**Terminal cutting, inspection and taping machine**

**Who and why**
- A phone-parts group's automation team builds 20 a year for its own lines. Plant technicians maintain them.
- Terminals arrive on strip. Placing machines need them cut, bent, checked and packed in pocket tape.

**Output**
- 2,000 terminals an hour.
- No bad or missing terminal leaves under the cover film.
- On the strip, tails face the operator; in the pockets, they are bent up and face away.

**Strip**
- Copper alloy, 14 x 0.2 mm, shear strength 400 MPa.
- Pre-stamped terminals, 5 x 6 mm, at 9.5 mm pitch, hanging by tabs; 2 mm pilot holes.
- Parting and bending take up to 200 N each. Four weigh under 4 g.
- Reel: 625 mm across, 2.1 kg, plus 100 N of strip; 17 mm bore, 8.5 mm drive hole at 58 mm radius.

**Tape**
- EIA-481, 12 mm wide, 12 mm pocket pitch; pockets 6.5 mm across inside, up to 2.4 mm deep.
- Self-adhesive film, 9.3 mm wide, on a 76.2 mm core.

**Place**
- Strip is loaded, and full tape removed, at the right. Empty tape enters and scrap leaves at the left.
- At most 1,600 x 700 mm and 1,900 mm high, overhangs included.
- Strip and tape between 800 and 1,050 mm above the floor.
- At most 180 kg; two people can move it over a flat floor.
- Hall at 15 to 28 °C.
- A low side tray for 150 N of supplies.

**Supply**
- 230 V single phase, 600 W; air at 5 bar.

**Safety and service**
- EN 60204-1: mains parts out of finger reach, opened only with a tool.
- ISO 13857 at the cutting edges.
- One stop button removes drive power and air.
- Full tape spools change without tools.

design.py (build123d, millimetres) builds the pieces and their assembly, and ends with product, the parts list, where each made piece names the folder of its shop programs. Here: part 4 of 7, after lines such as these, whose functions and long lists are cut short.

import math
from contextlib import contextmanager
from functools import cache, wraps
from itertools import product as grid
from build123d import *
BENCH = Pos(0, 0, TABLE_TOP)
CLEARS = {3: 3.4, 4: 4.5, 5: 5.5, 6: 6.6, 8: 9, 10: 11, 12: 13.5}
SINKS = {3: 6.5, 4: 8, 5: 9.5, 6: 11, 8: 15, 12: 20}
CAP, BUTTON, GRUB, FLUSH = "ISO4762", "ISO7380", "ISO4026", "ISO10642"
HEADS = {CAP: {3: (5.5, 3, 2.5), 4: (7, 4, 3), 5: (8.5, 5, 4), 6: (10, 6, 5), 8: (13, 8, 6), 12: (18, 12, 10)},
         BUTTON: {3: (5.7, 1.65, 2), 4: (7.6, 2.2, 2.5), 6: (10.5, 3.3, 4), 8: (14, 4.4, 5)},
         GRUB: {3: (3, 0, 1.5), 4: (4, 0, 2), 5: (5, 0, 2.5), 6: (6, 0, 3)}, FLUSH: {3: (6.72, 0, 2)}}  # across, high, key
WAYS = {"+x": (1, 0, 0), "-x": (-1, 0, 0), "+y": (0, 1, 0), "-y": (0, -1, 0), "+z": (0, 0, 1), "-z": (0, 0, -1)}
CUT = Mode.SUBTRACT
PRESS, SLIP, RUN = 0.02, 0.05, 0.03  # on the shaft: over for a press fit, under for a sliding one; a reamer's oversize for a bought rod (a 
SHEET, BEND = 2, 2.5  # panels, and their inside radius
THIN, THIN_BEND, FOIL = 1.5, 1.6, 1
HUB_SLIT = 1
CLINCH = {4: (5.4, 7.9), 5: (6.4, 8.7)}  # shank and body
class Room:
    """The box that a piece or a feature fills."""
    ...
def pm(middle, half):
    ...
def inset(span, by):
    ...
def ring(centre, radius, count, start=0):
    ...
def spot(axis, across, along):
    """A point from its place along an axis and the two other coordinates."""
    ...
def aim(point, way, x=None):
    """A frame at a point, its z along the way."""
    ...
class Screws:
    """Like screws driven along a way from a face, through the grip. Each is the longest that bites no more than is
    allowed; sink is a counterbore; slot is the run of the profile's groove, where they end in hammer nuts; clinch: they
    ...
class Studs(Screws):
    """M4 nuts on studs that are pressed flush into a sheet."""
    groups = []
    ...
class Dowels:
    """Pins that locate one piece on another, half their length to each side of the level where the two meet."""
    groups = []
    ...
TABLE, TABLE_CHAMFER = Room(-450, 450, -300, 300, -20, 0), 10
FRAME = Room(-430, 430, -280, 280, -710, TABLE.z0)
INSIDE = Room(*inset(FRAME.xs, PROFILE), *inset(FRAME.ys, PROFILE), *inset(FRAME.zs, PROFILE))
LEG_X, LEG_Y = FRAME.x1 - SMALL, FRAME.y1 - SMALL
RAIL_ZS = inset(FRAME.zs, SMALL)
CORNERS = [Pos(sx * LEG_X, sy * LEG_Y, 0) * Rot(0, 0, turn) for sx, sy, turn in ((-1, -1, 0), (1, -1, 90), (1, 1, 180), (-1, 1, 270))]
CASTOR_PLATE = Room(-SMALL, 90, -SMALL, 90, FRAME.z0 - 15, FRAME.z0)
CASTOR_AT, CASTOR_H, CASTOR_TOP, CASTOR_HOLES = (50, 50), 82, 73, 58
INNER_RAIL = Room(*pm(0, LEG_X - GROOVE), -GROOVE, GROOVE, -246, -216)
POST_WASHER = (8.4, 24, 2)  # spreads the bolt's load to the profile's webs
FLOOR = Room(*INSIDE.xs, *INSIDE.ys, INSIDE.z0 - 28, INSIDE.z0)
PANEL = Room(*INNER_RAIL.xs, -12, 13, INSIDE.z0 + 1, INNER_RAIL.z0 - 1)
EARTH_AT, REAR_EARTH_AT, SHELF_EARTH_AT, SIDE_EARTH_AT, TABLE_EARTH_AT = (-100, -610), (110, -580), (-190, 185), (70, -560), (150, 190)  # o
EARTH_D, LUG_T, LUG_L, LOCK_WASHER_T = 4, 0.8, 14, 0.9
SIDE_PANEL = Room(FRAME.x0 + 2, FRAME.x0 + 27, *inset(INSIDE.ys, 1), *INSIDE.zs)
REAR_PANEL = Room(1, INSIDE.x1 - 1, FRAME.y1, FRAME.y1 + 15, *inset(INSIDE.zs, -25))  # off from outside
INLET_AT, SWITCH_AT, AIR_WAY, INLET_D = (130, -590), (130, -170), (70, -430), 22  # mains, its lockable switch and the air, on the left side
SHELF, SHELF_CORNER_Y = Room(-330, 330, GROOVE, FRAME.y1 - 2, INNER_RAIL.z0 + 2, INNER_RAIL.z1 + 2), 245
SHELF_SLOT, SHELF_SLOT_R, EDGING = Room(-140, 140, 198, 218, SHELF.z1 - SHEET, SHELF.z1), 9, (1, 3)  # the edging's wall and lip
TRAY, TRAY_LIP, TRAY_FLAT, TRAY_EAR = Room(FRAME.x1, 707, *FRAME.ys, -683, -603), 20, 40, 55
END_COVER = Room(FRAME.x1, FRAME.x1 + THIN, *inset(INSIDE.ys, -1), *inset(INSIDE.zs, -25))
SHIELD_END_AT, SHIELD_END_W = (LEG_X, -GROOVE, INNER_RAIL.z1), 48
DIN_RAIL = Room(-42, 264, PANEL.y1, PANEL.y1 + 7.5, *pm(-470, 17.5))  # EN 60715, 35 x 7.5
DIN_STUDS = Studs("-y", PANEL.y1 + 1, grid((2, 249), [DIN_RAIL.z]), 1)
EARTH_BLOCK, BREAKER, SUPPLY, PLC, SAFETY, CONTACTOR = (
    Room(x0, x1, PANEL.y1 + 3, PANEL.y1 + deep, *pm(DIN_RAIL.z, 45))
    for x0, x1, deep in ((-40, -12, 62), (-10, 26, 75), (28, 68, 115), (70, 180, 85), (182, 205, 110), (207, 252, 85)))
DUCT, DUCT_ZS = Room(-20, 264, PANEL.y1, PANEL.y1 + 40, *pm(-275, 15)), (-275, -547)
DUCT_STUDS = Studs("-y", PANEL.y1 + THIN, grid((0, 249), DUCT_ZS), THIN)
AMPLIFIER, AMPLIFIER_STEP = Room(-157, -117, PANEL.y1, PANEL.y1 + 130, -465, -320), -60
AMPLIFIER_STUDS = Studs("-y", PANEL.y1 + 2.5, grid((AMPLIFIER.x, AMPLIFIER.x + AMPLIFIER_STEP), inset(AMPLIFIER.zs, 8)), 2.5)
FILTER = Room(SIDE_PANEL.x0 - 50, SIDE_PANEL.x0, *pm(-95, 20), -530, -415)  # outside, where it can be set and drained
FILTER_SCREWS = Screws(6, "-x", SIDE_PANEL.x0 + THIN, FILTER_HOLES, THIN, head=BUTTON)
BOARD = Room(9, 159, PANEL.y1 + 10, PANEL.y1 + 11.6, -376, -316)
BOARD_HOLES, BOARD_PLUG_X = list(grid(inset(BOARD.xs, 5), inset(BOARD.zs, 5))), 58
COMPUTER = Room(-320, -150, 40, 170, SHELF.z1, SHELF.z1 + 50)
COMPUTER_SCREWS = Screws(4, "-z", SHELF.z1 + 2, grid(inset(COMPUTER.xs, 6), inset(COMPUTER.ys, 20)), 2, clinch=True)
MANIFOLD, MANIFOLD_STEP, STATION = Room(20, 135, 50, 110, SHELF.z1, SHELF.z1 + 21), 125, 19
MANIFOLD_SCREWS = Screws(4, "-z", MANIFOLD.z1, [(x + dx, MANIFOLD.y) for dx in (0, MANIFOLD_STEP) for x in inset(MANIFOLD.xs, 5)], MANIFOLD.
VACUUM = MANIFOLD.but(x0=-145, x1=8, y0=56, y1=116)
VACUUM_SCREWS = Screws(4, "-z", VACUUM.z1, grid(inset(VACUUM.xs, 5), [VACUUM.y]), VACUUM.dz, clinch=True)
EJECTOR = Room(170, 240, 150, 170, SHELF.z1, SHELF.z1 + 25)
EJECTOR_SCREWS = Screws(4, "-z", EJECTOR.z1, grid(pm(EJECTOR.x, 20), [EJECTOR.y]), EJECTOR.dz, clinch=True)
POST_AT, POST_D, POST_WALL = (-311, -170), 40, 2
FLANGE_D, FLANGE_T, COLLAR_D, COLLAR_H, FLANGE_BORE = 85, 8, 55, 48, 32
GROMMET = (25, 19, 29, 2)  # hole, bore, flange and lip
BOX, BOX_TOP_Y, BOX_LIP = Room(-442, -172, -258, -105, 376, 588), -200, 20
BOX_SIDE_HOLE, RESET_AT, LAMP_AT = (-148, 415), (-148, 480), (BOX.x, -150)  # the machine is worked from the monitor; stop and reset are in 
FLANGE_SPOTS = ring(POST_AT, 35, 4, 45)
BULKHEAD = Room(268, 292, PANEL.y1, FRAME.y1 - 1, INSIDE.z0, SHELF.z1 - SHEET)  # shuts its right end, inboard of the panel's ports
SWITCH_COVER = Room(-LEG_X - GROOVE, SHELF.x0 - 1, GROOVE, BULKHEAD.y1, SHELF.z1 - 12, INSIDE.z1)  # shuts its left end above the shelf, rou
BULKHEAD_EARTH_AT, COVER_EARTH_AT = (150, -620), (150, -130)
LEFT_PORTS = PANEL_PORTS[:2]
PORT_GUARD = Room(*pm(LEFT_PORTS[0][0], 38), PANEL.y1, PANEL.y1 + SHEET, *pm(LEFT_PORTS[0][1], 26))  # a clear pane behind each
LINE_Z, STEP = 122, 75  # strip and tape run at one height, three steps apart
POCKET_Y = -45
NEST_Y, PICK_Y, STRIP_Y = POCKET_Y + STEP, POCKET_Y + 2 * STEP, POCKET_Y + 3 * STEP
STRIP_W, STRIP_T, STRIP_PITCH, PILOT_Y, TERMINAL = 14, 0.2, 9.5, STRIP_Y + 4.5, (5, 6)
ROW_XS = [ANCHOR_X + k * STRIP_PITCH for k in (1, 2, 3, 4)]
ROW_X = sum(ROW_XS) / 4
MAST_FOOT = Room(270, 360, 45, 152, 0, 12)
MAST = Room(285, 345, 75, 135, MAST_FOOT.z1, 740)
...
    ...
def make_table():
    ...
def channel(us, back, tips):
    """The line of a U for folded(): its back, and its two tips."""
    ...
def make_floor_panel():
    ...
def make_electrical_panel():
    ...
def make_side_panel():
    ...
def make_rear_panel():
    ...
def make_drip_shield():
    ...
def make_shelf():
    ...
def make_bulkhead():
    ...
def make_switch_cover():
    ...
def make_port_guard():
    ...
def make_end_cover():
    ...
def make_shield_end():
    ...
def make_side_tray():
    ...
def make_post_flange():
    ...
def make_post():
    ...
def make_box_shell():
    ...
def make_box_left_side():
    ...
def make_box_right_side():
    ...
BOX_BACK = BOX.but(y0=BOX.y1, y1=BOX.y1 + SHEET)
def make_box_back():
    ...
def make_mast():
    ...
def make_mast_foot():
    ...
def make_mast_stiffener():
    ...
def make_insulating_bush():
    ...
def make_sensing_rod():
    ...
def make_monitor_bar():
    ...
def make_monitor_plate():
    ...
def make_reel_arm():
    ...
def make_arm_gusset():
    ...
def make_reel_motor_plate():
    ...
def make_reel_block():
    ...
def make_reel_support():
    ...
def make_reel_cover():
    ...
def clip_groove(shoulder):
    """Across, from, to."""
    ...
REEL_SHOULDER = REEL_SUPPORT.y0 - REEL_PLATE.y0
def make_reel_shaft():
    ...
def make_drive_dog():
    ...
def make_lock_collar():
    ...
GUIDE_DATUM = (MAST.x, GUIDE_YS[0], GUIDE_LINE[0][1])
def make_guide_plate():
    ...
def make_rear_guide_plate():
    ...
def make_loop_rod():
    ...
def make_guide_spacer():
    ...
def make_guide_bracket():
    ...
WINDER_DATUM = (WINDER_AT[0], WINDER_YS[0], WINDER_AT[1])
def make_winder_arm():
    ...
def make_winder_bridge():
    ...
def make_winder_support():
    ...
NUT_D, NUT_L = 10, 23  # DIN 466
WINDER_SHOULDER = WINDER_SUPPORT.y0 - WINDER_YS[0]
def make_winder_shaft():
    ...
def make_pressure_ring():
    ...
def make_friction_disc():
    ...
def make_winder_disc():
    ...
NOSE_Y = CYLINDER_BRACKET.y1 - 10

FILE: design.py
@piece
def make_screw_cover():
    c = SCREW_COVER
    with BuildPart() as p, about(c):
        folded("x", [(c.y1, c.z0), (c.y1, c.z1), (c.y0, c.z1)], c.xs, THIN, THIN_BEND)
        holes(SCREW_COVER_SCREWS)
    return p.part


@piece
def make_feed_motor_plate():
    with BuildPart() as p, about(FEED_PLATE):
        block(FEED_PLATE)
        seat("x", FEED_AT, FEED_SERVO[2] + SLIP, FEED_PLATE.xs[::-1])
        taps(FEED_SERVO_SCREWS, through=FEED_PLATE.dx, frame=ON_BENCH)
        taps(FEED_PLATE_SCREWS)
    return p.part


@piece
def make_feed_slider():
    s, step = SLIDER, FEED_ARM.y1 + 4
    with BuildPart() as p, about(s):
        prism("x", [(s.y0, s.z0), (s.y1, s.z0), (s.y1, s.z1), (step, s.z1), (step, s.z0 + 22, 4.5), (s.y0, s.z0 + 22)], s.xs)
        seat("x", FEED_AT, BALL_NUT_D + SLIP, s.xs[::-1])
        holes(SLIDER_SCREWS)
        taps(BALL_NUT_SCREWS, FEED_ARM_SCREWS)
    return p.part


@piece
def make_feed_arm():
    a = FEED_ARM
    with BuildPart() as p, about(a):
        prism("x", [(SLIDER.y0, a.z0), (a.y1, a.z0), (a.y1, a.z1 - 20), (a.y1 - 20, a.z1), (a.y0, a.z1), (a.y0, FEED_NOSE_Z), (SLIDER.y0, FEED_NOSE_Z, 12)], a.xs)
        seat("z", (a.x, PILOT_Y), FEED_BUSH[0] - PRESS, (FEED_NOSE_Z, a.z1))
        holes(FEED_ARM_SCREWS)
        taps(FEED_CYLINDER_SCREWS, frame=ON_BENCH)
    return p.part


@piece
def make_feed_pin(stock=0):
    d, tip = FEED_PIN_D - PRESS + 2 * stock, PILOT_D - 0.1
    with BuildPart() as p:
        turned("z", ORIGIN, [(0, 0), (d - 1, 0), (d, 0.5), (d, FEED_PIN_L - 0.5), (d - 1, FEED_PIN_L), (tip + 1, FEED_PIN_L), (tip, FEED_PIN_L + 0.5),
                             (tip, FEED_PIN_L + 6), (tip - 1, FEED_PIN_L + 7), (0, FEED_PIN_L + 7)])
        thread(aim((0, 0, 0), "+z"), 4, 0, 7.5)
    return p.part


# ================================================================ chopper
@piece
def make_chopper_base():
    with BuildPart() as p, about(CHOP_BASE):
        block(CHOP_BASE, 3)
        holes(CHOP_BASE_SCREWS)
        taps(CHOP_BOLTS, through=CHOP_BASE.dz)
    return p.part


@piece
def make_chopper_deck():
    with BuildPart() as p, about(CHOP_DECK):
        block(CHOP_DECK, 3)
        pocket(Room(*pm(CHOP_X, 12), *inset(BLADE.ys, -0.5), *CHOP_DECK.zs), 3.5)
        holes(CHOP_BOLTS, CHOP_CHEEK_SCREWS)
    return p.part


@piece
def make_chopper_cheek():
    with BuildPart() as p, about(CHOP_CHEEK):
        block(CHOP_CHEEK)
        taps(CHOP_CHEEK_SCREWS, CHOP_GUARD_SCREWS)
        taps(CHOP_INLET_SCREWS, CHOP_OUTLET_SCREWS, through=CHOP_CHEEK.dx)
    return p.part


@piece
def make_chopper_inlet():
    with BuildPart() as p, about(CHOP_INLET):
        block(CHOP_INLET)
        pocket(Room(*CHOP_INLET.xs, *pm(0, 9), -2.5, 1), 1.75, "x", Pos(0, STRIP_Y, LINE_Z) * Rot(SHEAR_ANGLE, 0, 0))
        holes(CHOP_INLET_SCREWS)
    return p.part


def raked(room):
    prism("y", [(room.x0, room.z0), (room.x1, room.z0), (room.x1, room.z1), (room.x0, room.z1 - room.dx * math.tan(math.radians(BLADE_RAKE)))], room.ys)


@piece
def make_chopper_outlet():
    with BuildPart() as p, about(CHOP_OUTLET):
        raked(CHOP_OUTLET)
        holes(CHOP_OUTLET_SCREWS)
        taps(CHUTE_SCREWS, frame=ON_BENCH)
    return p.part


@piece
def make_chopper_blade():
    with BuildPart() as p, about(BLADE):
        raked(BLADE)
        thread(aim((CHOP_X, STRIP_Y, BLADE.z0), "+z"), 10, 0, 15)
    return p.part


@piece
def make_scrap_chute():
    with BuildPart() as p:
        folded("x", channel(pm(0, CHUTE_W / 2), 0, CHUTE_H), (-CHUTE_L, -3))
        holes(CHUTE_SCREWS)
    return p.part


@piece
def make_chopper_guard():
    g = CHOP_GUARD
    with BuildPart() as p, about(g):
        folded("x", channel(g.ys, g.z1, g.z0), (g.x0 + 2 * SHEET, g.x1), SHEET, SHEET)
        folded("y", [(g.x, g.z1), (g.x0, g.z1), (g.x0, g.z0)], inset(g.ys, 2 * SHEET + 0.5), SHEET, SHEET)
        for y in pm(STRIP_Y, (CHUTE_W - SHEET) / 2):  # over the chute's sides
            pocket(Room(g.x0, g.x0 + SHEET, *pm(y, SHEET), g.z0, g.z0 + 4.5))
        holes(CHOP_GUARD_SCREWS)
    return p.part


@piece
def make_valve_board():
    with BuildPart() as p:
        block(Room(*pm(0, BOARD.dx / 2), *pm(0, BOARD.dz / 2), 0, BOARD.dy))
        bore("z", [(x - BOARD.x, z - BOARD.z) for x, z in BOARD_HOLES], 3.2, (0, BOARD.dy))
    return p.part


# ================================================================ bought parts
@piece
def make_screw(head, d, length):
    across, high, key = HEADS[head][d]
    tip = [(0, -length), (0.8 * d, -length), (d, 0.1 * d - length), (d, 0)]
    top = {CAP: [(across, 0), (across, 0.9 * high), (0.9 * across, high)], BUTTON: [(across, 0), (across, 0.2 * high), (0.85 * across, 0.55 * high), (0.55 * across, high)], GRUB: []}
    if head == FLUSH:
        tip[-1], top[head] = (d, (d - across) / 2), [(across, 0)]
    with BuildPart() as p:
        turned("z", ORIGIN, tip + top[head] + [(0, high)])
        prism("z", ring(ORIGIN, key / math.sqrt(3), 6), (high - 0.45 * d, high), CUT)
    return p.part


@piece
def make_slot_nut():
    long, wide, thick, bevel, neck = 16, 7.8, 4.2, 1.8, 1.6
    turning = lambda w, l: [(w, l, wide * 0.45), (-w, l), (-w, -l, wide * 0.45), (w, -l)]
    with BuildPart() as p:
        prism("x", [(-long / 2, 0), (-long / 2, bevel - thick), (bevel - long / 2, -thick), (long / 2 - bevel, -thick), (long / 2, bevel - thick), (long / 2, 0)], pm(0, wide / 2))
        prism("z", turning(wide / 2, long / 2), (-thick, 0), Mode.INTERSECT)
        prism("z", turning(wide / 2, wide / 2), (0, neck))
        thread(aim((0, 0, neck), "-z"), 6, 0, neck + thick, True)
    return p.part


@piece
def make_nut(d, flats, high):
    with BuildPart() as p:
        prism("z", ring(ORIGIN, flats / math.sqrt(3), 6), (0, high))
        bore("z", ORIGIN, d, (0, high))
    return p.part


@piece
def make_knurled_nut():
    with BuildPart() as p:
        turned("z", ORIGIN, steps([(20, 0, 13), (40, 13, NUT_L)], NUT_D))
    return p.part


@piece
def make_dowel(d, length):
    with BuildPart() as p:
        sleeve("z", ORIGIN, d, 0, (0, length), d / 10)
    return p.part


@piece
def make_stud(d, length):
    with BuildPart() as p:
        barrel("z", ORIGIN, d, (-length, 0))
    return p.part


@piece
def make_ring(hole, d, length):
    with BuildPart() as p:
        sleeve("z", ORIGIN, d, hole, (0, length), 0.2)
    return p.part


def make_bearing(sizes):
    hole, d, wide, inner = sizes
    return make_ring(hole, inner, wide), make_ring(inner + 0.2, d, wide)


@piece
def make_shoulder_screw(length):
    with BuildPart() as p:
        turned("z", ORIGIN, steps([(4, -7, 0), (WHEEL_PIN - 0.04, 0, length), (9, length, length + 4)], 0, 0.4))
        prism("z", ring(ORIGIN, 1.5, 6), (length + 2, length + 4), CUT)
        male(4, 0, -7)
    return p.part


@piece
def make_earth_lug():
    with BuildPart() as p:
        barrel("z", ORIGIN, 8.5, (0, LUG_T))
        block(Room(0, LUG_L / 2 + 1, -1.7, 1.7, 0, LUG_T))
        barrel("x", (0, 2), 4, (LUG_L / 2, LUG_L))
        bore("z", ORIGIN, 4.3, (0, LUG_T))
    return p.part


@piece
def make_clinch_nut(d):
    neck, body = CLINCH[d]
    with BuildPart() as p:
        turned("z", ORIGIN, [(d, -0.9), (neck, -0.9), (neck, 0), (body, 0), (body, 2), (d, 2)])
    return p.part


@piece
def make_slot_edging():
    s, (wall, lip) = SHELF_SLOT, EDGING
    with BuildPart() as p, about(s):
        block(Room(*inset(s.xs, -lip), *inset(s.ys, -lip), *inset(s.zs, -wall)), SHELF_SLOT_R + lip)
        pocket(Room(*inset(s.xs, -lip), *inset(s.ys, -lip), *s.zs))
        block(s, SHELF_SLOT_R)
        pocket(Room(*inset(s.xs, wall), *inset(s.ys, wall), *inset(s.zs, -wall)), SHELF_SLOT_R - wall)
    return p.part


@piece
def make_grommet(wall):
    hole, inner, flange, lip = GROMMET
    with BuildPart() as p:
        turned("z", ORIGIN, [(inner, lip), (flange, lip), (flange, 0), (hole, 0), (hole, -wall), (flange, -wall), (flange, -wall - lip), (inner, -wall - lip)])
    return p.part


@piece
def make_loop_washer():
    flange, spigot, thick = LOOP_WASHER
    with BuildPart() as p:
        turned("z", ORIGIN, steps([(spigot, -0.9, 0), (flange, 0, thick)], 4.2, 0.1))
    return p.part


@piece
def make_pilot_pin():
    head, thick, long = PILOT
    with BuildPart() as p:
        turned("z", ORIGIN, [(0, 0), (head - 0.5, 0), (head - 0.5, -thick), (PILOT_D, -thick), (PILOT_D, 1.5 - long), (0.8, -long), (0, -long)])
    return p.part


@piece
def make_standoff():
    with BuildPart() as p:
        barrel("z", ORIGIN, 4.2, (0, 12))
        bore("z", ORIGIN, 3, (0, 12))
    return p.part


@piece
def make_castor():
    """A levelling castor, standing on its pad; z = 0 is the plate's top."""
    with BuildPart() as p:
        block(Room(*pm(0, CASTOR_TOP / 2), *pm(0, CASTOR_TOP / 2), -5, 0), 6)
        turned("z", ORIGIN, [(0, -5), (52, -5), (52, -14), (66, -18), (74, -58), (70, -66), (0, -66)])
        pocket(Room(-22, 14, -40, 40, -40, -22))
        barrel("z", ORIGIN, 58, (-36, -26))
        barrel("z", ORIGIN, 12, (-CASTOR_H, -20))
        barrel("z", (-6, 0), 48, (-CASTOR_H, -69))
        for ys in ((-23, -15), (15, 23)):
            prism("y", [(14, -16), (36, -16, 8), (60, -68, 12), (14, -68)], ys)
        barrel("y", (44, 26 - CASTOR_H), 50, (-12.5, 12.5))
        barrel("y", (44, 26 - CASTOR_H), 12, (-26, 26))
        bore("z", list(grid(*[pm(0, CASTOR_HOLES / 2)] * 2)), CLEARS[6], (-5, 0))
    return p.part


@piece
def make_monitor():
    with BuildPart() as p, about(MONITOR):
        block(MONITOR, 2, "y")
        block(MONITOR_PLATE.but(x0=MONITOR.x0 + 60, x1=MONITOR.x1 - 60, y0=MONITOR.y1, y1=MONITOR_PLATE.y0, z0=MONITOR.z0 + 70, z1=MONITOR.z1 - 70), 12, "y")
        pocket(SCREEN.but(y0=MONITOR.y0))
        taps(VESA_SCREWS)
    return p.part


@piece
def make_screen():
    with BuildPart() as p, about(SCREEN):
        block(SCREEN)
    return p.part


def sector(r0, r1, spoke, start, end):
    """A window between two spokes, with round corners."""
    def edge(r, turn, side):
        t = math.radians(turn) + side * math.asin(spoke / 2 / r)
        return r * math.cos(t), r * math.sin(t)
    crown = ring(ORIGIN, r1 * 1.005, 1, (start + end) / 2)[0]
    return [(*edge(r0, start, 1), 9), (*edge(r1, start, 1), 12), (*crown, 0.6 * r1), (*edge(r1, end, -1), 12), (*edge(r0, end, -1), 9)]


@piece
def make_reel():
    wide, step = REEL_YS[1] - REEL_YS[0], 360 / REEL_SPOKES
    with BuildPart() as p:
        for flange, ribs in (((REEL_RIB, REEL_RIB + REEL_WALL), (0, REEL_RIB)), ((wide - REEL_RIB - REEL_WALL, wide - REEL_RIB), (wide - REEL_RIB, wide))):
            barrel("y", ORIGIN, REEL_D, flange)
            for outer, inner in ((REEL_D, REEL_D - 16), (2 * REEL_RIB_R + 5, 2 * REEL_RIB_R - 5)):
                turned("y", ORIGIN, oblong_profile(inner, outer, ribs))
            add([Rot(0, -REEL_TURN - k * step, 0) * Solid.make_box(REEL_D / 2 - 4 - REEL_RECESS / 2 - 5, REEL_RIB, 5, Plane((REEL_RECESS / 2 + 5, ribs[0], -2.5))) for k in range(REEL_SPOKES)])
        turned("y", ORIGIN, oblong_profile(REEL_RECESS, REEL_HUB, (0, wide)))
        barrel("y", ORIGIN, REEL_HUB - 10, (REEL_RIB, wide - REEL_RIB))
        add([Solid.extrude(outline("y", sector(*radii, REEL_SPOKE, REEL_TURN + k * step, REEL_TURN + (k + 1) * step), 0), (0, wide, 0))
             for radii in REEL_WINDOWS for k in range(REEL_SPOKES)], mode=CUT)
        bore("y", ring(ORIGIN, 50, 3, 83), 34, (0, wide))
        bore("y", (DOG_PIN_R, 0), 8.5, (0, wide))
        bore("y", ORIGIN, BIG_BEARING[0] + 0.2, (0, wide))
    return p.part


def oblong_profile(inner, outer, span):
    return [c[:2] for c in oblong((inner, outer), span)]


def motor_shaft(d, span, flat=0):
    barrel("z", ORIGIN, d - PRESS, span)
    if flat:
        pocket(Room(flat, d, -d, d, span[1] - 2.2 * d + 4, span[1]))


@piece
def make_gear_motor():
    square = Room(*pm(0, GEAR_FRAME / 2), *pm(GEAR_OFFSET, GEAR_FRAME / 2), -GEAR_L, 0)
    with BuildPart() as p:
        block(square.but(z1=-42.5), 5)
        block(square.but(z0=-42), 5)
        turned("z", (0, GEAR_OFFSET), steps([(GEAR_FRAME - 1, -GEAR_MOTOR_L, -41)], 0, 1))
        barrel("z", ORIGIN, 24, (0, 2))
        bore("z", ORIGIN, GEAR_SHAFT[0] + 0.1, (-12, 2))
        holes(REEL_MOTOR_SCREWS)
    return p.part


@piece
def make_gear_motor_shaft():
    with BuildPart() as p:
        motor_shaft(GEAR_SHAFT[0], (-12, GEAR_SHAFT[1]), GEAR_FLAT)
    return p.part


def tenon(k):
    """The tenon of the motor's hub (0), or that of the shaft's (1), which lies across it."""
    (wide, high), across = OLDHAM_TENON, pm(0, OLDHAM_D / 2)
    return Room(*pm(0, wide / 2), *across, OLDHAM_GAP[1] - high, OLDHAM_GAP[1]) if k else Room(*across, *pm(0, wide / 2), OLDHAM_GAP[0], OLDHAM_GAP[0] + high)


@piece
def make_oldham_hub(k):
    span = (OLDHAM_ZS[k], OLDHAM_GAP[k])
    with BuildPart() as p:
        barrel("z", ORIGIN, OLDHAM_D, OLDHAM_GAP)
        bore("z", ORIGIN, OLDHAM_EYE, OLDHAM_GAP)
        block(tenon(k), mode=Mode.INTERSECT)
        barrel("z", ORIGIN, OLDHAM_D, span)
        seat("z", ORIGIN, OLDHAM_BORES[k], span)
        taps(REEL_GRUBS[k], through=OLDHAM_D / 2 - OLDHAM_FLATS[k])
    return p.part


@piece
def make_oldham_disc():
    with BuildPart() as p:
        sleeve("z", ORIGIN, OLDHAM_D, OLDHAM_EYE, inset(OLDHAM_GAP, OLDHAM_PLAY))
        for t in (tenon(0), tenon(1)):
            pocket(Room(*t.xs, *t.ys, *inset(t.zs, -2 * OLDHAM_PLAY)))
    return p.part


@piece
def make_circlip():
    inner, across = CLIP_GROOVE / 2, (CLIP_GAP + CLIP_WIDE) / 2
    down = math.sqrt((inner + CLIP_LUG - CLIP_HOLE) ** 2 - across ** 2)
    with BuildPart() as p:
        with BuildSketch() as flat:
            with Locations((0, 0.2 * CLIP_B)):
                Circle(inner + 0.8 * CLIP_B)  # the ring thins towards its lugs
            with Locations(*grid(pm(0, across), [-0.6 * inner])):
                Rectangle(CLIP_WIDE, inner + CLIP_LUG, align=(Align.CENTER, Align.MAX))
            Circle(inner + CLIP_LUG, mode=Mode.INTERSECT)
            Circle(inner, mode=CUT)
            Rectangle(CLIP_GAP, inner + 2 * CLIP_LUG, align=(Align.CENTER, Align.MAX), mode=CUT)
            fillet(flat.vertices(), 0.15 * CLIP_B)
            with Locations(*grid(pm(0, across), [-down])):
                Circle(CLIP_HOLE / 2, mode=CUT)  # for the pliers
        extrude(amount=CLIP_T)
    return p.part


@piece
def make_servo(flange, length, pilot, shaft, circle):
    wide = flange / 2
    with BuildPart() as p:
        block(Room(-wide, wide, -wide, wide, -length, 0), 3)
        thick = 7 if flange > 50 else 6
        bore("z", ring(ORIGIN, circle / 2 + 1, 4, 45), flange / 6 + 3.5, (-length, -thick))
        bore("z", ring(ORIGIN, circle / 2, 4, 45), CLEARS[4 if flange > 50 else 3], (-thick, 0))
        barrel("z", ORIGIN, pilot, (0, 3))
        bore("z", ORIGIN, shaft + 0.1, (-20, 3))
    return p.part


@piece
def make_servo_shaft(d, length):
    with BuildPart() as p:
        motor_shaft(d, (-20, length))
    return p.part


@piece
def make_reducer():
    with BuildPart() as p:
        block(Room(*pm(0, REDUCER_W / 2), *pm(0, REDUCER_W / 2), -REDUCER_L, 0), 3)
        barrel("z", ORIGIN, REDUCER_PILOT, (0, 2))
        bore("z", ORIGIN, INDEX_SERVO[2] + SLIP, (-REDUCER_L, 4 - REDUCER_L))
        bore("z", ORIGIN, 10.1, (-REDUCER_L, 2))
        bore("z", ORIGIN, 20.2, (-REDUCER_L, -18))
        bore("z", ORIGIN, 27, (-REDUCER_L, INPUT_HUB[2] + 1))
        add(shank(INPUT_HUB_SCREW.mouths[0], 7, -REDUCER_W, 5), mode=CUT)  # for the key
        taps(REDUCER_SCREWS, INDEX_SERVO_SCREWS)
    return p.part


def clamping_hub(d, screws, *spans):
    holes(screws)
    taps(screws, through=d / 2)
    for span in spans:
        pocket(Room(*pm(0, HUB_SLIT / 2), 0, d, *span))


@piece
def make_reducer_input():
    d, start, end = INPUT_HUB
    with BuildPart() as p:
        turned("z", ORIGIN, steps([(d, start, end), (20.1, end, -28)]))
        bore("z", ORIGIN, INDEX_SERVO[3], (start, 26 - REDUCER_L))
        clamping_hub(d, INPUT_HUB_SCREW, (start, end + 6))
    return p.part


@piece
def make_reducer_output():
    with BuildPart() as p:
        motor_shaft(10, (-18, 28))
        barrel("z", ORIGIN, 20.1, (-27.9, -18))
    return p.part


@piece
def make_coupling(d, start, end, first, second, screws):
    middle = (start + end) / 2
    with BuildPart() as p:
        turned("z", ORIGIN, steps([(d, start, middle - 3), (d - 3, middle - 3, middle + 3), (d, middle + 3, end)]))
        bore("z", ORIGIN, first, (start, middle))
        bore("z", ORIGIN, second, (middle, end))
        clamping_hub(d, screws, (start, middle - 3), (middle + 3, end))
    return p.part

def air_ports(spots, way, face):
    """Flow control elbows, sold fitted."""
    s = sum(WAYS[way])
    barrel(way[1], spots, 9, (face - s, face + s * 10))


def piston_room(bore_d, stroke, rod, top):
    bore("z", ORIGIN, bore_d + 0.1, (top - stroke - 6, top))
    bore("z", ORIGIN, rod + 0.1, (top, 40))


def piston(bore_d, rod, top, end):
    barrel("z", ORIGIN, bore_d, (top - 6, top))
    barrel("z", ORIGIN, rod, (top, end))


@piece
def make_compact_cylinder(bore_d, stroke, across, length, pitch, rod, out):
    """Its front face is z = 0."""
    half, corners = across / 2, list(grid(*[pm(0, pitch / 2)] * 2))
    with BuildPart() as p:
        block(Room(-half, half, -half, half, -length, 0), across / 12)
        for turn, u in grid((0, 90, 270), pm(0, across / 5)):  # grooves for the switches
            pocket(Room(*pm(u, across / 32), -half, across / 24 - half, -length, 0), frame=Rot(0, 0, turn))
        piston_room(bore_d, stroke, rod, -12)
        air_ports([(0, -9), (0, 9 - length)], "+y", half)
        if bore_d == LIFT_CYLINDER[0]:
            for c in corners:
                thread(aim((*c, 0), "-z"), 5, 0, 11, True)
        else:
            bore("z", corners, CLEARS[8 if bore_d > 60 else 6], (-length, 0))
            bore("z", corners, SINKS[8 if bore_d > 60 else 6], (-length, 8.5 - length))
    return p.part


@piece
def make_compact_rod(bore_d, stroke, across, length, pitch, rod, out):
    with BuildPart() as p:
        piston(bore_d, rod, -12 - stroke, out)
        for x in pm(0, rod / 2):  # spanner flats
            pocket(Room(*pm(x, rod / 12), *pm(0, rod), 1, out))
        thread(aim((0, 0, out), "-z"), {25: 6, 50: 10, 80: 12}[bore_d], 0, 20, True)
    return p.part


@piece
def make_pin_cylinder():
    wide, thick, long, off, _ = PIN_CYLINDER
    with BuildPart() as p:
        block(Room(*pm(0, wide / 2), *pm(0, thick / 2), -long, 0), 1.5)
        piston_room(10, PITCH_STROKE, 5, -6)
        for zs in ((-26, -15), (-13, -2)):  # switches
            block(Room(8, 12, thick / 2, thick / 2 + 3, *zs))
        bore("z", list(grid(pm(0, off), [0])), CLEARS[3], (-long, 0))
    return p.part


@piece
def make_pin_rod():
    out = PIN_CYLINDER[4]
    with BuildPart() as p:
        piston(10, 5, -6 - PITCH_STROKE, out)
        barrel("z", ORIGIN, 4, (out, out + 6))
        male(4, out, out + 6)
    return p.part


ROUND_ROD_END = 40


@piece
def make_round_cylinder():
    with BuildPart() as p:
        turned("z", ORIGIN, steps([(20, -112, -98), (17.5, -98, -14), (20, -14, 0), (10, 0, 18)]))
        piston_room(16, STEP, 5, -16)
        for z in (-96, -66, -36):  # switches on bands
            block(Room(-18, 18, -4, 5, z, z + 20), 2)
            bore("z", ORIGIN, 16.1, (z, z + 20))
        male(10, 0, 18, 1)
    return p.part


@piece
def make_round_rod():
    with BuildPart() as p:
        piston(16, 5, -16 - STEP, ROUND_ROD_END)
        male(5, ROUND_ROD_END - 8, ROUND_ROD_END)
    return p.part


@piece
def make_transfer_joint():
    long = LUG.y0 - NOSE_Y - ROUND_ROD_END + 7
    with BuildPart() as p:
        turned("z", ORIGIN, steps([(10, 0, 8), (15, 8, long), (5, long, long + 14)]))
        thread(aim((0, 0, 0), "+z"), 5, 0, 8, True)
        male(5, long, long + 14)
    return p.part


LIFT_ROD_END = LIFT_BASE.z0 + LIFT_CYLINDER[6]


@piece
def make_lift_joint():
    long = LOWER_PLATE.z0 - LIFT_ROD_END
    with BuildPart() as p:
        turned("z", ORIGIN, steps([(6, *LIFT_STUD), (12, LIFT_STUD[1], 12), (18, 12, long - 10), (14, long - 10, long)]))
        thread(aim((0, 0, long), "-z"), 6, 0, 13, True)
        male(6, *LIFT_STUD[::-1])
    return p.part


@piece
def make_slide_body():
    with BuildPart() as p, about(SLIDE):
        block(SLIDE, 2)
        block(SLIDE.but(x1=SLIDE.x0 + 6, y0=SLIDE.y0 - 9, y1=SLIDE.y1 + 9))
        bore("z", (SLIDE.x, SLIDE.y), 6.1, (SLIDE.z0, SLIDE.z0 + 10))
        bore("z", (SLIDE.x, SLIDE.y), 16.1, (SLIDE.z0 + 10, SLIDE.z0 + 16 + LIFT))
        barrel("z", list(grid([SLIDE.x], pm(SLIDE.y, 11))), 9, (SLIDE.z1, SLIDE.z1 + 6))
        for z in (SLIDE.z0 + 15, SLIDE.z0 + 15 + LIFT):  # switches
            block(Room(*pm(SLIDE.x + 4, 2), SLIDE.y1, SLIDE.y1 + 4, z, z + 18))
        holes(SLIDE_SCREWS)
    return p.part


@piece
def make_slide_table():
    t = SLIDE_TABLE
    with BuildPart() as p, about(SLIDE):
        block(t.but(x0=t.x0 + SLIP))
        block(t.but(x0=SLIDE.x0 + 1, z1=t.z0 + 8))
        barrel("z", (SLIDE.x, SLIDE.y), 6, (t.z0, SLIDE.z0 + 10))
        barrel("z", (SLIDE.x, SLIDE.y), 16, (SLIDE.z0 + 10, SLIDE.z0 + 16))
        taps(HEAD_PLATE_SCREWS[0], through=7.5)
    return p.part


@piece
def make_mini_rail(length):
    wide, high = MINI_RAIL
    count = (length - 10) // MINI_PITCH + 1
    spots = [((k - (count - 1) / 2) * MINI_PITCH, 0) for k in range(count)]
    with BuildPart() as p:
        block(Room(*pm(0, length / 2), *pm(0, wide / 2), 0, high))
        for y in (-wide / 2, wide / 2):
            pocket(Room(*pm(0, length / 2), *pm(y, 1), 4.5, 6.5))
        bore("z", spots, 3.5, (0, high))
        bore("z", spots, 6, (high - 4.5, high))
    return p.part


@piece
def make_mini_block():
    (long, wide), (rail, high) = MINI_BLOCK, MINI_RAIL
    side = [(rail / 2 + SLIP, 3), (rail / 2 + SLIP, 4.55), (rail / 2 - 0.95, 4.55), (rail / 2 - 0.95, 6.45), (rail / 2 + SLIP, 6.45), (rail / 2 + SLIP, high + SLIP)]
    with BuildPart() as p:
        prism("x", [(wide / 2, 3), *side, *[(-y, z) for y, z in side[::-1]], (-wide / 2, 3), (-wide / 2, MINI_H), (wide / 2, MINI_H)], pm(0, long / 2))
        for s in grid(pm(0, 7.5), pm(0, 10)):
            thread(aim((*s, MINI_H), "-z"), 3, 0, 4.5, True)
    return p.part


@piece
def make_shock_absorber():
    with BuildPart() as p:
        turned("z", ORIGIN, [(0, 0), (6.5, 0), (6.5, 4), (8, 4), (8, SHOCK_L), (0, SHOCK_L)])
        male(8, 4, SHOCK_L, SHOCK_PITCH)
    return p.part


@piece
def make_ball_bush():
    with BuildPart() as p:
        turned("z", ORIGIN, steps([(40, -6, 0), (BUSH_D, 0, 23)], LIFT_ROD[0] + PRESS))
        bore("z", ring(ORIGIN, 14.5, 4, 90), CLEARS[4], (-6, 0))
    return p.part


@piece
def make_vane_actuator():
    with BuildPart() as p, about((*TURN_AT, LOWER_PLATE.z0)):
        turned("z", TURN_AT, steps([(VANE_D, LOWER_PLATE.z0 - VANE_L, LOWER_PLATE.z0), (VANE_PILOT, LOWER_PLATE.z0, LOWER_PLATE.z0 + 5)]))
        bore("z", TURN_AT, VANE_SHAFT[0] + 0.1, (LOWER_PLATE.z0 - 20, LOWER_PLATE.z1))
        barrel("z", list(grid(pm(ROW_X, 12), [TURN_AT[1]])), 9, (LOWER_PLATE.z0 - VANE_L - 10, LOWER_PLATE.z0 - VANE_L))
        block(VANE_SWITCHES, 1)
        taps(VANE_SCREWS)
    return p.part


@piece
def make_vane_shaft():
    with BuildPart() as p:
        motor_shaft(VANE_SHAFT[0], (-20, VANE_SHAFT[1]), 3.5)
    return p.part


@piece
def make_screw_support():
    with BuildPart() as p, about(FEED_SUPPORT):
        block(FEED_SUPPORT)
        bore("x", FEED_AT, 14.1, FEED_SUPPORT.xs)
        bore("x", FEED_AT, 18.1, inset(FEED_SUPPORT.xs, 4))
        holes(FEED_SUPPORT_SCREWS)
    return p.part


@piece
def make_screw_support_ring():
    with BuildPart() as p:
        turned("z", ORIGIN, steps([(14, 0, 4), (18, 4, FEED_SUPPORT.dx - 4), (14, FEED_SUPPORT.dx - 4, FEED_SUPPORT.x1 - FEED_STOP_XS[0])], 8, 0.2))
    return p.part


@piece
def make_ball_screw():
    front, back, end = (FEED_BASE.x1 - x for x in (FEED_SUPPORT.x1, FEED_STOP_XS[0], SCREW_END_X))
    with BuildPart() as p:
        turned("z", ORIGIN, steps([(6, FEED_COUPLING[2] - 12, front - 2), (8, front - 2, back), (10, back, end)]))
        thread(aim((0, 0, end), "-z"), FEED_END_SCREW.d, 0, 12)
    return p.part


@piece
def make_feed_switch():
    with BuildPart() as p, about(FEED_SWITCH):
        block(FEED_SWITCH, 1)
        holes(FEED_SWITCH_SCREWS)
    return p.part


@piece
def make_ball_nut():
    with BuildPart() as p:
        turned("z", ORIGIN, steps([(37, -NUT_FLANGE_T, 0), (BALL_NUT_D, 0, SLIDER.dx)], 10.1))
        bore("z", ring(ORIGIN, 15, 4, 45), CLEARS[3], (-NUT_FLANGE_T, 0))
    return p.part


@piece
def make_camera():
    with BuildPart() as p, about(CAMERA):
        block(CAMERA, 2)
        taps(CAMERA_SCREWS)
        bore("z", CAMERA_AT, C_MOUNT[0], (CAMERA.z0, CAMERA.z0 + 5))
        Drawing.threads.append({"male": False, "d": C_MOUNT[0], "pitch": C_MOUNT[1], "from": [0, 0, 0], "to": [0, 0, 5]})
    return p.part


@piece
def make_lens():
    with BuildPart() as p:
        turned("z", ORIGIN, steps([(29, -LENS_L - 6, -4), (27, -4, 0), (C_MOUNT[0], 0, 4)]))
        male(C_MOUNT[0], 0, 4, C_MOUNT[1])
    return p.part


@piece
def make_ring_light():
    with BuildPart() as p, about((*CAMERA_AT, LIGHT_ZS[0])):
        turned("z", CAMERA_AT, [(LIGHT_D - 10, LIGHT_ZS[0]), (LIGHT_D, LIGHT_ZS[0]), (LIGHT_D, LIGHT_ZS[1]), (LIGHT_BORE, LIGHT_ZS[1]), (LIGHT_BORE, LIGHT_ZS[1] - 8)])
        taps(LIGHT_SCREWS)
    return p.part


@piece
def make_clamp_knob():
    with BuildPart() as p:
        turned("z", ORIGIN, steps([(8, -FILM_ARM_T - 12, 0), (18, 0, 32), (36, 32, 48)]))
        bore("z", ring(ORIGIN, 20, 6), 10, (32, 48))
        male(8, 0, -FILM_ARM_T - 12)
    return p.part


@piece
def make_barb():
    with BuildPart() as p:
        turned("z", ORIGIN, [(1, -3), (3, -3), (3, 0), (5, 0), (5, 2), (2.6, 2), (2.6, 6), (1, 6)])
        male(3, 0, -3)
    return p.part


@piece
def make_fibre_head():
    with BuildPart() as p:
        turned("z", ORIGIN, [(0, -8), (4, -8), (4, 0), (7, 0), (7, 3), (4, 3), (4, 9), (0, 9)])
        male(4, 0, -8)
    return p.part


@piece
def make_panel_duct():
    d = DUCT
    with BuildPart() as p, about(d):
        block(d)
        pocket(Room(*d.xs, d.y0 + THIN, d.y1, *inset(d.zs, THIN)))
        add([Solid.make_box(8, d.dy, d.dz, Plane((x, d.y0 + 10, d.z0))) for x in range(d.x0 + 12, d.x1 - 12, 24)], mode=CUT)
        holes(DUCT_STUDS)
    return p.part


@piece
def make_transfer_duct():
    d = TRANSFER_DUCT
    with BuildPart() as p, about(d):
        block(d)
        pocket(Room(d.x0 + THIN, d.x1 - THIN, d.y0 + THIN, d.y1, *inset(d.zs, THIN)))
        pocket(Room(d.x1 - THIN, d.x1, d.y0 + THIN, d.y1, *inset(d.zs, DUCT_LIP)))
        holes(TRANSFER_DUCT_SCREWS)
    return p.part


@piece
def make_din_rail():
    r = DIN_RAIL
    with BuildPart() as p, about(r):
        side = [(r.y0, 13.5), (r.y1 - 1, 13.5), (r.y1 - 1, 17.5), (r.y1, 17.5), (r.y1, 12.5), (r.y0 + 1, 12.5)]
        prism("x", [(y, r.z + z) for y, z in side] + [(y, r.z - z) for y, z in side[::-1]], r.xs)
        holes(DIN_STUDS)
    return p.part


@piece
def make_rail_unit(room):
    """A unit that clips on the DIN rail, with its terminal steps."""
    with BuildPart() as p, about(room):
        block(room)
        pocket(DIN_RAIL.but(x0=room.x0, x1=room.x1, y0=DIN_RAIL.y1 - 1 - SLIP))
        pocket(DIN_RAIL.but(x0=room.x0, x1=room.x1, z0=DIN_RAIL.z0 + 0.6, z1=DIN_RAIL.z1 - 0.6))
        for zs in ((room.z0, room.z0 + 16), (room.z1 - 16, room.z1)):
            pocket(room.but(y0=room.y1 - 18, z0=zs[0], z1=zs[1]))
    return p.part


@piece
def make_eared_unit(room, screws, ears):
    """A cased unit on a back plate; ears: the axis along which the plate stands out."""
    with BuildPart() as p, about(room):
        if ears == "z":
            block(room.but(y1=room.y0 + screws.grip))
            block(room.but(z0=room.z0 + 16, z1=room.z1 - 16), 2, "y")
        else:
            block(room.but(z1=room.z0 + screws.grip))
            block(room.but(x0=room.x0 + 12, x1=room.x1 - 12), 2, "y")
        holes(screws)
    return p.part


@piece
def make_air_filter():
    f, centre = FILTER, (FILTER.x0 + 20, FILTER.y)
    with BuildPart() as p, about(f):
        block(Room(f.x1 - 10, f.x1, *pm(f.y, 40), f.z1 - 10, f.z1 + 20), 3, "x")
        block(f.but(z0=f.z1 - 30), 3)
        barrel("z", centre, 30, (f.z0, f.z1 + 35))
        taps(FILTER_SCREWS, through=10)
    return p.part


def stations(m):
    count = (m.dx - 20) // STATION
    return [m.x + (k - (count - 1) / 2) * STATION for k in range(count)]


@piece
def make_manifold(m, screws):
    with BuildPart() as p, about(m):
        block(m)
        for x in stations(m):
            block(Room(*pm(x, 9), m.y0 - 5, m.y1 + 25, m.z1, m.z1 + 28), 1)
        holes(screws)
    return p.part


@piece
def make_ejector():
    with BuildPart() as p, about(EJECTOR):
        block(EJECTOR, 3)
        holes(EJECTOR_SCREWS)
    return p.part


@piece
def make_panel_unit(head, high, wall, deep):
    """A unit for a 22 mm hole: its head lies on z = 0, its nut under the wall."""
    with BuildPart() as p:
        turned("z", ORIGIN, steps([(INLET_D, -deep, 0), (29, 0, high / 2), (head, high / 2, high)], 0, 1.5))
        male(INLET_D, 0, -wall - 8, 1)
    return p.part


@piece
def make_mushroom():
    with BuildPart() as p:
        turned("z", ORIGIN, [(0, 12), (18, 12), (18, 16), (40, 16), (40, 22), (32, 27), (0, 28)])
    return p.part


@piece
def make_button_cap():
    with BuildPart() as p:
        sleeve("z", ORIGIN, 22, 0, (12, 16), 1)
    return p.part


@piece
def make_switch_handle():
    with BuildPart() as p:
        barrel("z", ORIGIN, 30, (12, 16))
        block(Room(-21, 21, -5, 5, 16, 32), 4)
    return p.part


# ================================================================ places
def on(point, way="+z", x=None):
    return BENCH * aim(point, way, x)


def up(frame, z, turn=0):
    """A place on the axis of a drive."""
    return BENCH * frame * Pos(0, 0, z) * Rot(0, 0, turn)


def screws(size):
    head, d, length = size
    return [place * make_screw(*size) for g in Screws.groups if (g.head, g.d, g.length) == size for place in g.seats(g.sink)]


def dowels(d):
    return [on((*s, g.level - g.length / 2)) * make_dowel(d, g.length) for g in Dowels.groups if g.d == d for s in g.spots]


def panel_unit(x, across, wall):
    """On a wall that faces left: the places of the unit and of its nut."""
    return on(spot("x", across, x), "-x"), on(spot("x", across, x + wall + 5), "-x")


DIE_DRIVE, CHOP_DRIVE, LIFT_DRIVE = aim((ROW_X, STRIP_Y, DIE_TOP.z1), "-z", "-x"), aim((CHOP_X, STRIP_Y, CHOP_DECK.z0), "+z"), aim((*LIFT_AT, LIFT_BASE.z0), "+z")
TRANSFER_DRIVE = aim((TRANSFER_CYLINDER_AT[0], NOSE_Y, TRANSFER_CYLINDER_AT[1]), "+y")
BIG_SHOULDERS = [(REEL_DRIVE, REEL_SHOULDER), (WINDER_DRIVE, WINDER_SHOULDER)]
BIG_SEATS = [up(drive, shoulder + k * BIG_BEARING[2]) for drive, shoulder in BIG_SHOULDERS for k in (0, 1)]
SMALL_SEATS = [up(INDEX_DRIVE, INDEX_SEAT.y1 - REDUCER_SEAT.y0 - k * SMALL_BEARING[2]) for k in (2, 1)] + [on((*TURN_AT, UPPER_PLATE.z0))]
NOZZLE_SEATS = ([on((x, POCKET_Y, NOSE_Z), "-z") for x in PITCH_XS[1:]] + [on((x, NEST_Y, NOSE_Z + LIFT), "-z") for x in ROW_XS]
                + [on((x, y, TURN_RIB_Z)) for y in TURN_ROWS for x in ROW_XS])
BARBS = ([((x, PITCH_PLATE.y1, BARB_Z), "+y") for x in PITCH_XS[1:]] + [((x, NOZZLE_BLOCK.y1 + STEP, BARB_Z + LIFT), "+y") for x in ROW_XS]
         + [((ROW_X, y, TURN_ARM.z1), "+z") for y in TURN_BARB_YS])
MAINS_INLET, MAIN_SWITCH = (panel_unit(SIDE_PANEL.x0, s, THIN) for s in (INLET_AT, SWITCH_AT))
PRESSURE_RINGS = [(WINDER_AT, RING_YS[0], 0), (WINDER_AT, RING_YS[1] - RING_W, 90 - WINDER_LEAN), (FILM_AT, FILM_RING_YS[1] - RING_W, 0)]
SHOCKS = [(on((SHOCK_X, y - s * SHOCK_OUT, z), way), on((SHOCK_X, y + s * SHOCK_SEAT.dy / 2, z), way)) for y, z, s, way in zip(SHOCK_YS, SHOCK_ZS, (-1, 1), ("-y", "+y"))]
SHOCKS += [(on((x, TURN_AT[1] - TURN_DOG_D / 2, TURN_DOG_Z), "-y"), on((x, TURN_STOP.y0, TURN_DOG_Z), "-y")) for x in TURN_SHOCK_XS]
STOP_BUTTON, RESET_BUTTON = (panel_unit(BOX.x0, s, SHEET) for s in (BOX_SIDE_HOLE, RESET_AT))
EARTH_STUDS = [(on(spot("y", EARTH_AT, PANEL.y1), "+y"), SHEET), *[(on(spot("y", REAR_EARTH_AT, REAR_PANEL.y0) + Vector(dx, 0, 0), "-y"), THIN) for dx in (0, -INSIDE.x1)],
               (on((*SHELF_EARTH_AT, SHELF.z1)), SHEET), (on(spot("x", SIDE_EARTH_AT, SIDE_PANEL.x0 + THIN), "+x"), THIN),
               (on(spot("x", BULKHEAD_EARTH_AT, BULKHEAD.x0), "-x"), THIN), (on(spot("x", COVER_EARTH_AT, SWITCH_COVER.x1 - THIN), "-x"), THIN)]
EARTHS = [place for place, _ in EARTH_STUDS] + [on((*TABLE_EARTH_AT, TABLE.z0), "-z", "-x")]

if __name__ == "__main__":
    assembly = Compound(children=[
        *[BENCH * corner * Pos(0, 0, FRAME.z0) * make_leg() for corner in CORNERS],  # Leg
        *[on((INSIDE.x0, y, z), "+x") * make_long_rail() for z in RAIL_ZS for y in pm(0, LEG_Y)],  # Long rail
        *[on((x, INSIDE.y0, z), "+y") * make_side_rail() for z in RAIL_ZS for x in (LEG_X, -LEG_X)],  # Side rail
        *[on((x, 0, INSIDE.z0)) * make_inner_post() for x in pm(0, LEG_X)],  # Inner post
        *[on((x, 0, FRAME.z0), "-z") * make_ring(*POST_WASHER) for x in pm(0, LEG_X)],  # Post washer
        on((INNER_RAIL.x0, 0, INNER_RAIL.z), "+x") * make_inner_rail(),  # Inner rail-1
        *[at(CASTOR_PLATE, frame=corner) * make_castor_plate() for corner in CORNERS],  # Castor plate
        *[at((*CASTOR_AT, CASTOR_PLATE.z0), frame=corner) * Rot(0, 0, turn) * make_castor() for corner, turn in zip(CORNERS, (0, 90, 90, 90))],  # Castor
        at(TABLE) * make_table(),  # Table-1
        at(FLOOR) * make_floor_panel(),  # Floor panel-1
        at(PANEL) * make_electrical_panel(),  # Electrical panel-1
        at(SIDE_PANEL) * make_side_panel(),  # Side panel-1
        *[at(REAR_PANEL, dx) * make_rear_panel() for dx in (0, -INSIDE.x1)],  # Rear panel
        at((0, 0, INNER_RAIL.z1)) * make_drip_shield(),  # Drip shield-1
        at(SHELF) * make_shelf(),  # Shelf-1
        at(SHELF_SLOT) * make_slot_edging(),  # Slot edging-1
        at(BULKHEAD) * make_bulkhead(),  # Bulkhead-1
        at(SWITCH_COVER) * make_switch_cover(),  # Switch cover-1
        *[at(PORT_GUARD, dz=z - PORT_GUARD.z) * make_port_guard() for _, z in LEFT_PORTS],  # Port guard
        at(TRAY) * make_side_tray(),  # Side tray-1
        at(END_COVER) * make_end_cover(),  # End cover-1
        *[at(SHIELD_END_AT, dx) * make_shield_end() for dx in (0, -2 * LEG_X)],  # Shield end

        at(DIN_RAIL) * make_din_rail(),  # DIN rail-1
        at(EARTH_BLOCK) * make_rail_unit(EARTH_BLOCK),  # Earth block-1
        at(BREAKER) * make_rail_unit(BREAKER),  # Breaker-1
        at(SUPPLY) * make_rail_unit(SUPPLY),  # Power supply-1
        at(PLC) * make_rail_unit(PLC),  # PLC-1
        at(SAFETY) * make_rail_unit(SAFETY),  # Safety relay-1
        at(CONTACTOR) * make_rail_unit(CONTACTOR),  # Contactor-1
        *[at(DUCT, dz=z - DUCT.z) * make_panel_duct() for z in DUCT_ZS],  # Panel duct
        at(AMPLIFIER) * make_eared_unit(AMPLIFIER, AMPLIFIER_STUDS, "z"),  # Index amplifier-1

        at(AMPLIFIER, AMPLIFIER_STEP) * make_eared_unit(AMPLIFIER, AMPLIFIER_STUDS, "z"),  # Feed amplifier-1
        at(FILTER) * make_air_filter(),  # Air filter-1
        *[on((x, PANEL.y1 - SHEET, z), "+y") * make_standoff() for x, z in BOARD_HOLES],  # Standoff
        *[place * make_dowel(g.d, g.length) for g in Studs.groups for place in g.seats(g.grip + SHEET)],  # Panel stud
        *[place * make_nut(g.d, 7, 3.2) for g in Studs.groups for place in g.seats(0)],  # Stud nut
        on((BOARD.x, BOARD.y0, BOARD.z), "+y") * make_valve_board(),  # Valve board-1
        at(COMPUTER) * make_eared_unit(COMPUTER, COMPUTER_SCREWS, "x"),  # Vision computer-1
        *[at(MANIFOLD, dx) * make_manifold(MANIFOLD, MANIFOLD_SCREWS) for dx in (0, MANIFOLD_STEP)],  # Valve manifold
        at(VACUUM) * make_manifold(VACUUM, VACUUM_SCREWS),  # Vacuum manifold-1
        at(EJECTOR) * make_ejector(),  # Vacuum ejector-1
        MAINS_INLET[0] * make_panel_unit(29, 14, THIN, 25),  # Mains inlet-1
        MAIN_SWITCH[0] * make_panel_unit(48, 12, THIN, 45),  # Main switch-1
        MAIN_SWITCH[0] * make_switch_handle(),  # Main switch handle-1
        on(spot("x", AIR_WAY, SIDE_PANEL.x0 + THIN), "+x") * make_grommet(THIN),  # Side grommet-1
        *[nut * make_nut(INLET_D, 27, 5) for _, nut in (MAINS_INLET, MAIN_SWITCH, STOP_BUTTON, RESET_BUTTON)],  # Panel nut
        *[place * Pos(0, 0, -wall) * make_dowel(EARTH_D, 12) for place, wall in EARTH_STUDS],  # Earth stud
        *[place * make_earth_lug() for place in EARTHS],  # Earth lug
        *[place * Pos(0, 0, LUG_T) * make_ring(4.1, 7.6, LOCK_WASHER_T) for place in EARTHS],  # Earth washer
        *[place * Pos(0, 0, LUG_T + LOCK_WASHER_T) * make_nut(EARTH_D, 7, 3.2) for place, _ in EARTH_STUDS],  # Earth nut

        on((*POST_AT, 0)) * make_post_flange(),  # Post flange-1
        on((*POST_AT, BOX.z0), "-z", "-x") * make_post_flange(),  # Post flange-2
        on((*POST_AT, FLANGE_T)) * make_post(),  # Post-1
        at(BOX) * make_box_shell(),  # Box shell-1
        at((BOX.x0, BOX.y, BOX.z0)) * make_box_left_side(),  # Box left side-1
        at((BOX.x1, BOX.y, BOX.z0)) * make_box_right_side(),  # Box right side-1
        *[on((*s, BOX.z0 + SHEET)) * make_clinch_nut(5) for s in FLANGE_SPOTS],  # Clinch nut M5
        on((*POST_AT, BOX.z0 + SHEET)) * make_grommet(SHEET),  # Grommet-1
        at(BOX_BACK) * make_box_back(),  # Box back-1
        STOP_BUTTON[0] * make_panel_unit(29, 12, SHEET, 40),  # Stop button-1
        STOP_BUTTON[0] * make_mushroom(),  # Stop button head-1
        RESET_BUTTON[0] * make_panel_unit(29, 12, SHEET, 40),  # Reset button-1
        RESET_BUTTON[0] * make_button_cap(),  # Reset button cap-1

        at(MAST_FOOT) * make_mast_foot(),  # Mast foot-1
        at(MAST) * make_mast(),  # Mast-1
        at(MAST_STIFFENER) * make_mast_stiffener(),  # Mast stiffener-1
        at(SENSE_BUSH) * make_insulating_bush(),  # Insulating bush-1
        on(spot("y", SENSE_AT, SENSE_BUSH.y0 + SENSE_SEAT), "-y") * make_sensing_rod(),  # Sensing rod-1
        at(MONITOR_BAR) * make_monitor_bar(),  # Monitor bar-1
        at(MONITOR_PLATE) * make_monitor_plate(),  # Monitor plate-1
        at(MONITOR) * make_monitor(),  # Monitor-1
        at(SCREEN) * make_screen(),  # Monitor screen-1
        on((REEL_ARM.x0, REEL_ARM.y, REEL_ARM.z), "+x") * make_reel_arm(),  # Reel arm-1
        at(GUSSET) * make_arm_gusset(),  # Arm gusset-1
        at(REEL_PLATE) * make_reel_motor_plate(),  # Reel motor plate-1
        at(REEL_BLOCK) * make_reel_block(),  # Reel block-1
        at(REEL_SUPPORT) * make_reel_support(),  # Reel support-1
        at(REEL_BLOCK) * make_reel_cover(),  # Reel cover-1
        *[up(drive, 0) * make_gear_motor() for drive in (REEL_DRIVE, WINDER_DRIVE)],  # Gear motor
        *[up(drive, 0) * make_gear_motor_shaft() for drive in (REEL_DRIVE, WINDER_DRIVE)],  # Gear motor shaft
        *[up(drive, 0) * make_oldham_hub(0) for drive in (REEL_DRIVE, WINDER_DRIVE)],  # Oldham motor hub
        *[up(drive, 0) * make_oldham_disc() for drive in (REEL_DRIVE, WINDER_DRIVE)],  # Oldham disc
        *[up(drive, 0) * make_oldham_hub(1) for drive in (REEL_DRIVE, WINDER_DRIVE)],  # Oldham shaft hub
        *[place * make_bearing(BIG_BEARING)[0] for place in BIG_SEATS],  # Bearing 6003 inner
        *[place * make_bearing(BIG_BEARING)[1] for place in BIG_SEATS],  # Bearing 6003 outer
        *[up(drive, clip_groove(shoulder)[2] - CLIP_T) * make_circlip() for drive, shoulder in BIG_SHOULDERS],  # Shaft circlip
        up(REEL_DRIVE, 0) * make_reel_shaft(),  # Reel shaft-1
        at(spot("y", REEL_AT, DOG.y0)) * make_drive_dog(),  # Drive dog-1
        on((REEL_AT[0] + DOG_PIN_R, DOG.y0, REEL_AT[1]), "+y") * make_dowel(DOG_PIN_D, 30),  # Drive pin-1
        at(spot("y", REEL_AT, REEL_YS[0])) * make_reel(),  # Strip reel-1
        at(spot("y", REEL_AT, LOCK_YS[0])) * make_lock_collar(),  # Lock collar-1
        at(GUIDE_BRACKET) * make_guide_bracket(),  # Guide bracket-1
        at(GUIDE_DATUM) * make_guide_plate(),  # Guide plate-1
        at(GUIDE_DATUM, dy=GUIDE_YS[1] - SHEET - GUIDE_YS[0]) * make_rear_guide_plate(),  # Rear guide plate-1
        *[on(spot("y", LOOP_AT, y), way) * make_loop_washer() for y, way in ((GUIDE_YS[1] - SHEET, "-y"), (GUIDE_YS[1], "+y"))],  # Loop washer
        on(spot("y", LOOP_AT, GUIDE_YS[1] - SHEET - LOOP_WASHER[2]), "-y") * make_loop_rod(),  # Loop rod-1
        *[on(spot("y", s, GUIDE_YS[0] + SHEET), "+y") * make_guide_spacer() for s in GUIDE_PINS],  # Guide spacer

        at(WINDER_DATUM) * make_winder_arm(),  # Winder arm-1
        at(WINDER_BRIDGE, frame=SLANT) * make_winder_bridge(),  # Winder bridge-1
        at(WINDER_SUPPORT, frame=SLANT) * make_winder_support(),  # Winder support-1
        up(WINDER_DRIVE, 0) * make_winder_shaft(),  # Winder shaft-1
        *[at(spot("y", c, y)) * Rot(0, turn, 0) * make_pressure_ring() for c, y, turn in PRESSURE_RINGS],  # Pressure ring
        *[at(spot("y", c, y)) * make_friction_disc() for c, ys in ((WINDER_AT, SPOOL_YS), (FILM_AT, FILM_SPOOL_YS)) for y in (ys[0] - FELT_T, ys[1])],  # Friction disc
        *[at(spot("y", WINDER_AT, y)) * make_winder_disc() for y in (SPOOL_YS[0], CORE_YS[1])],  # Winder disc
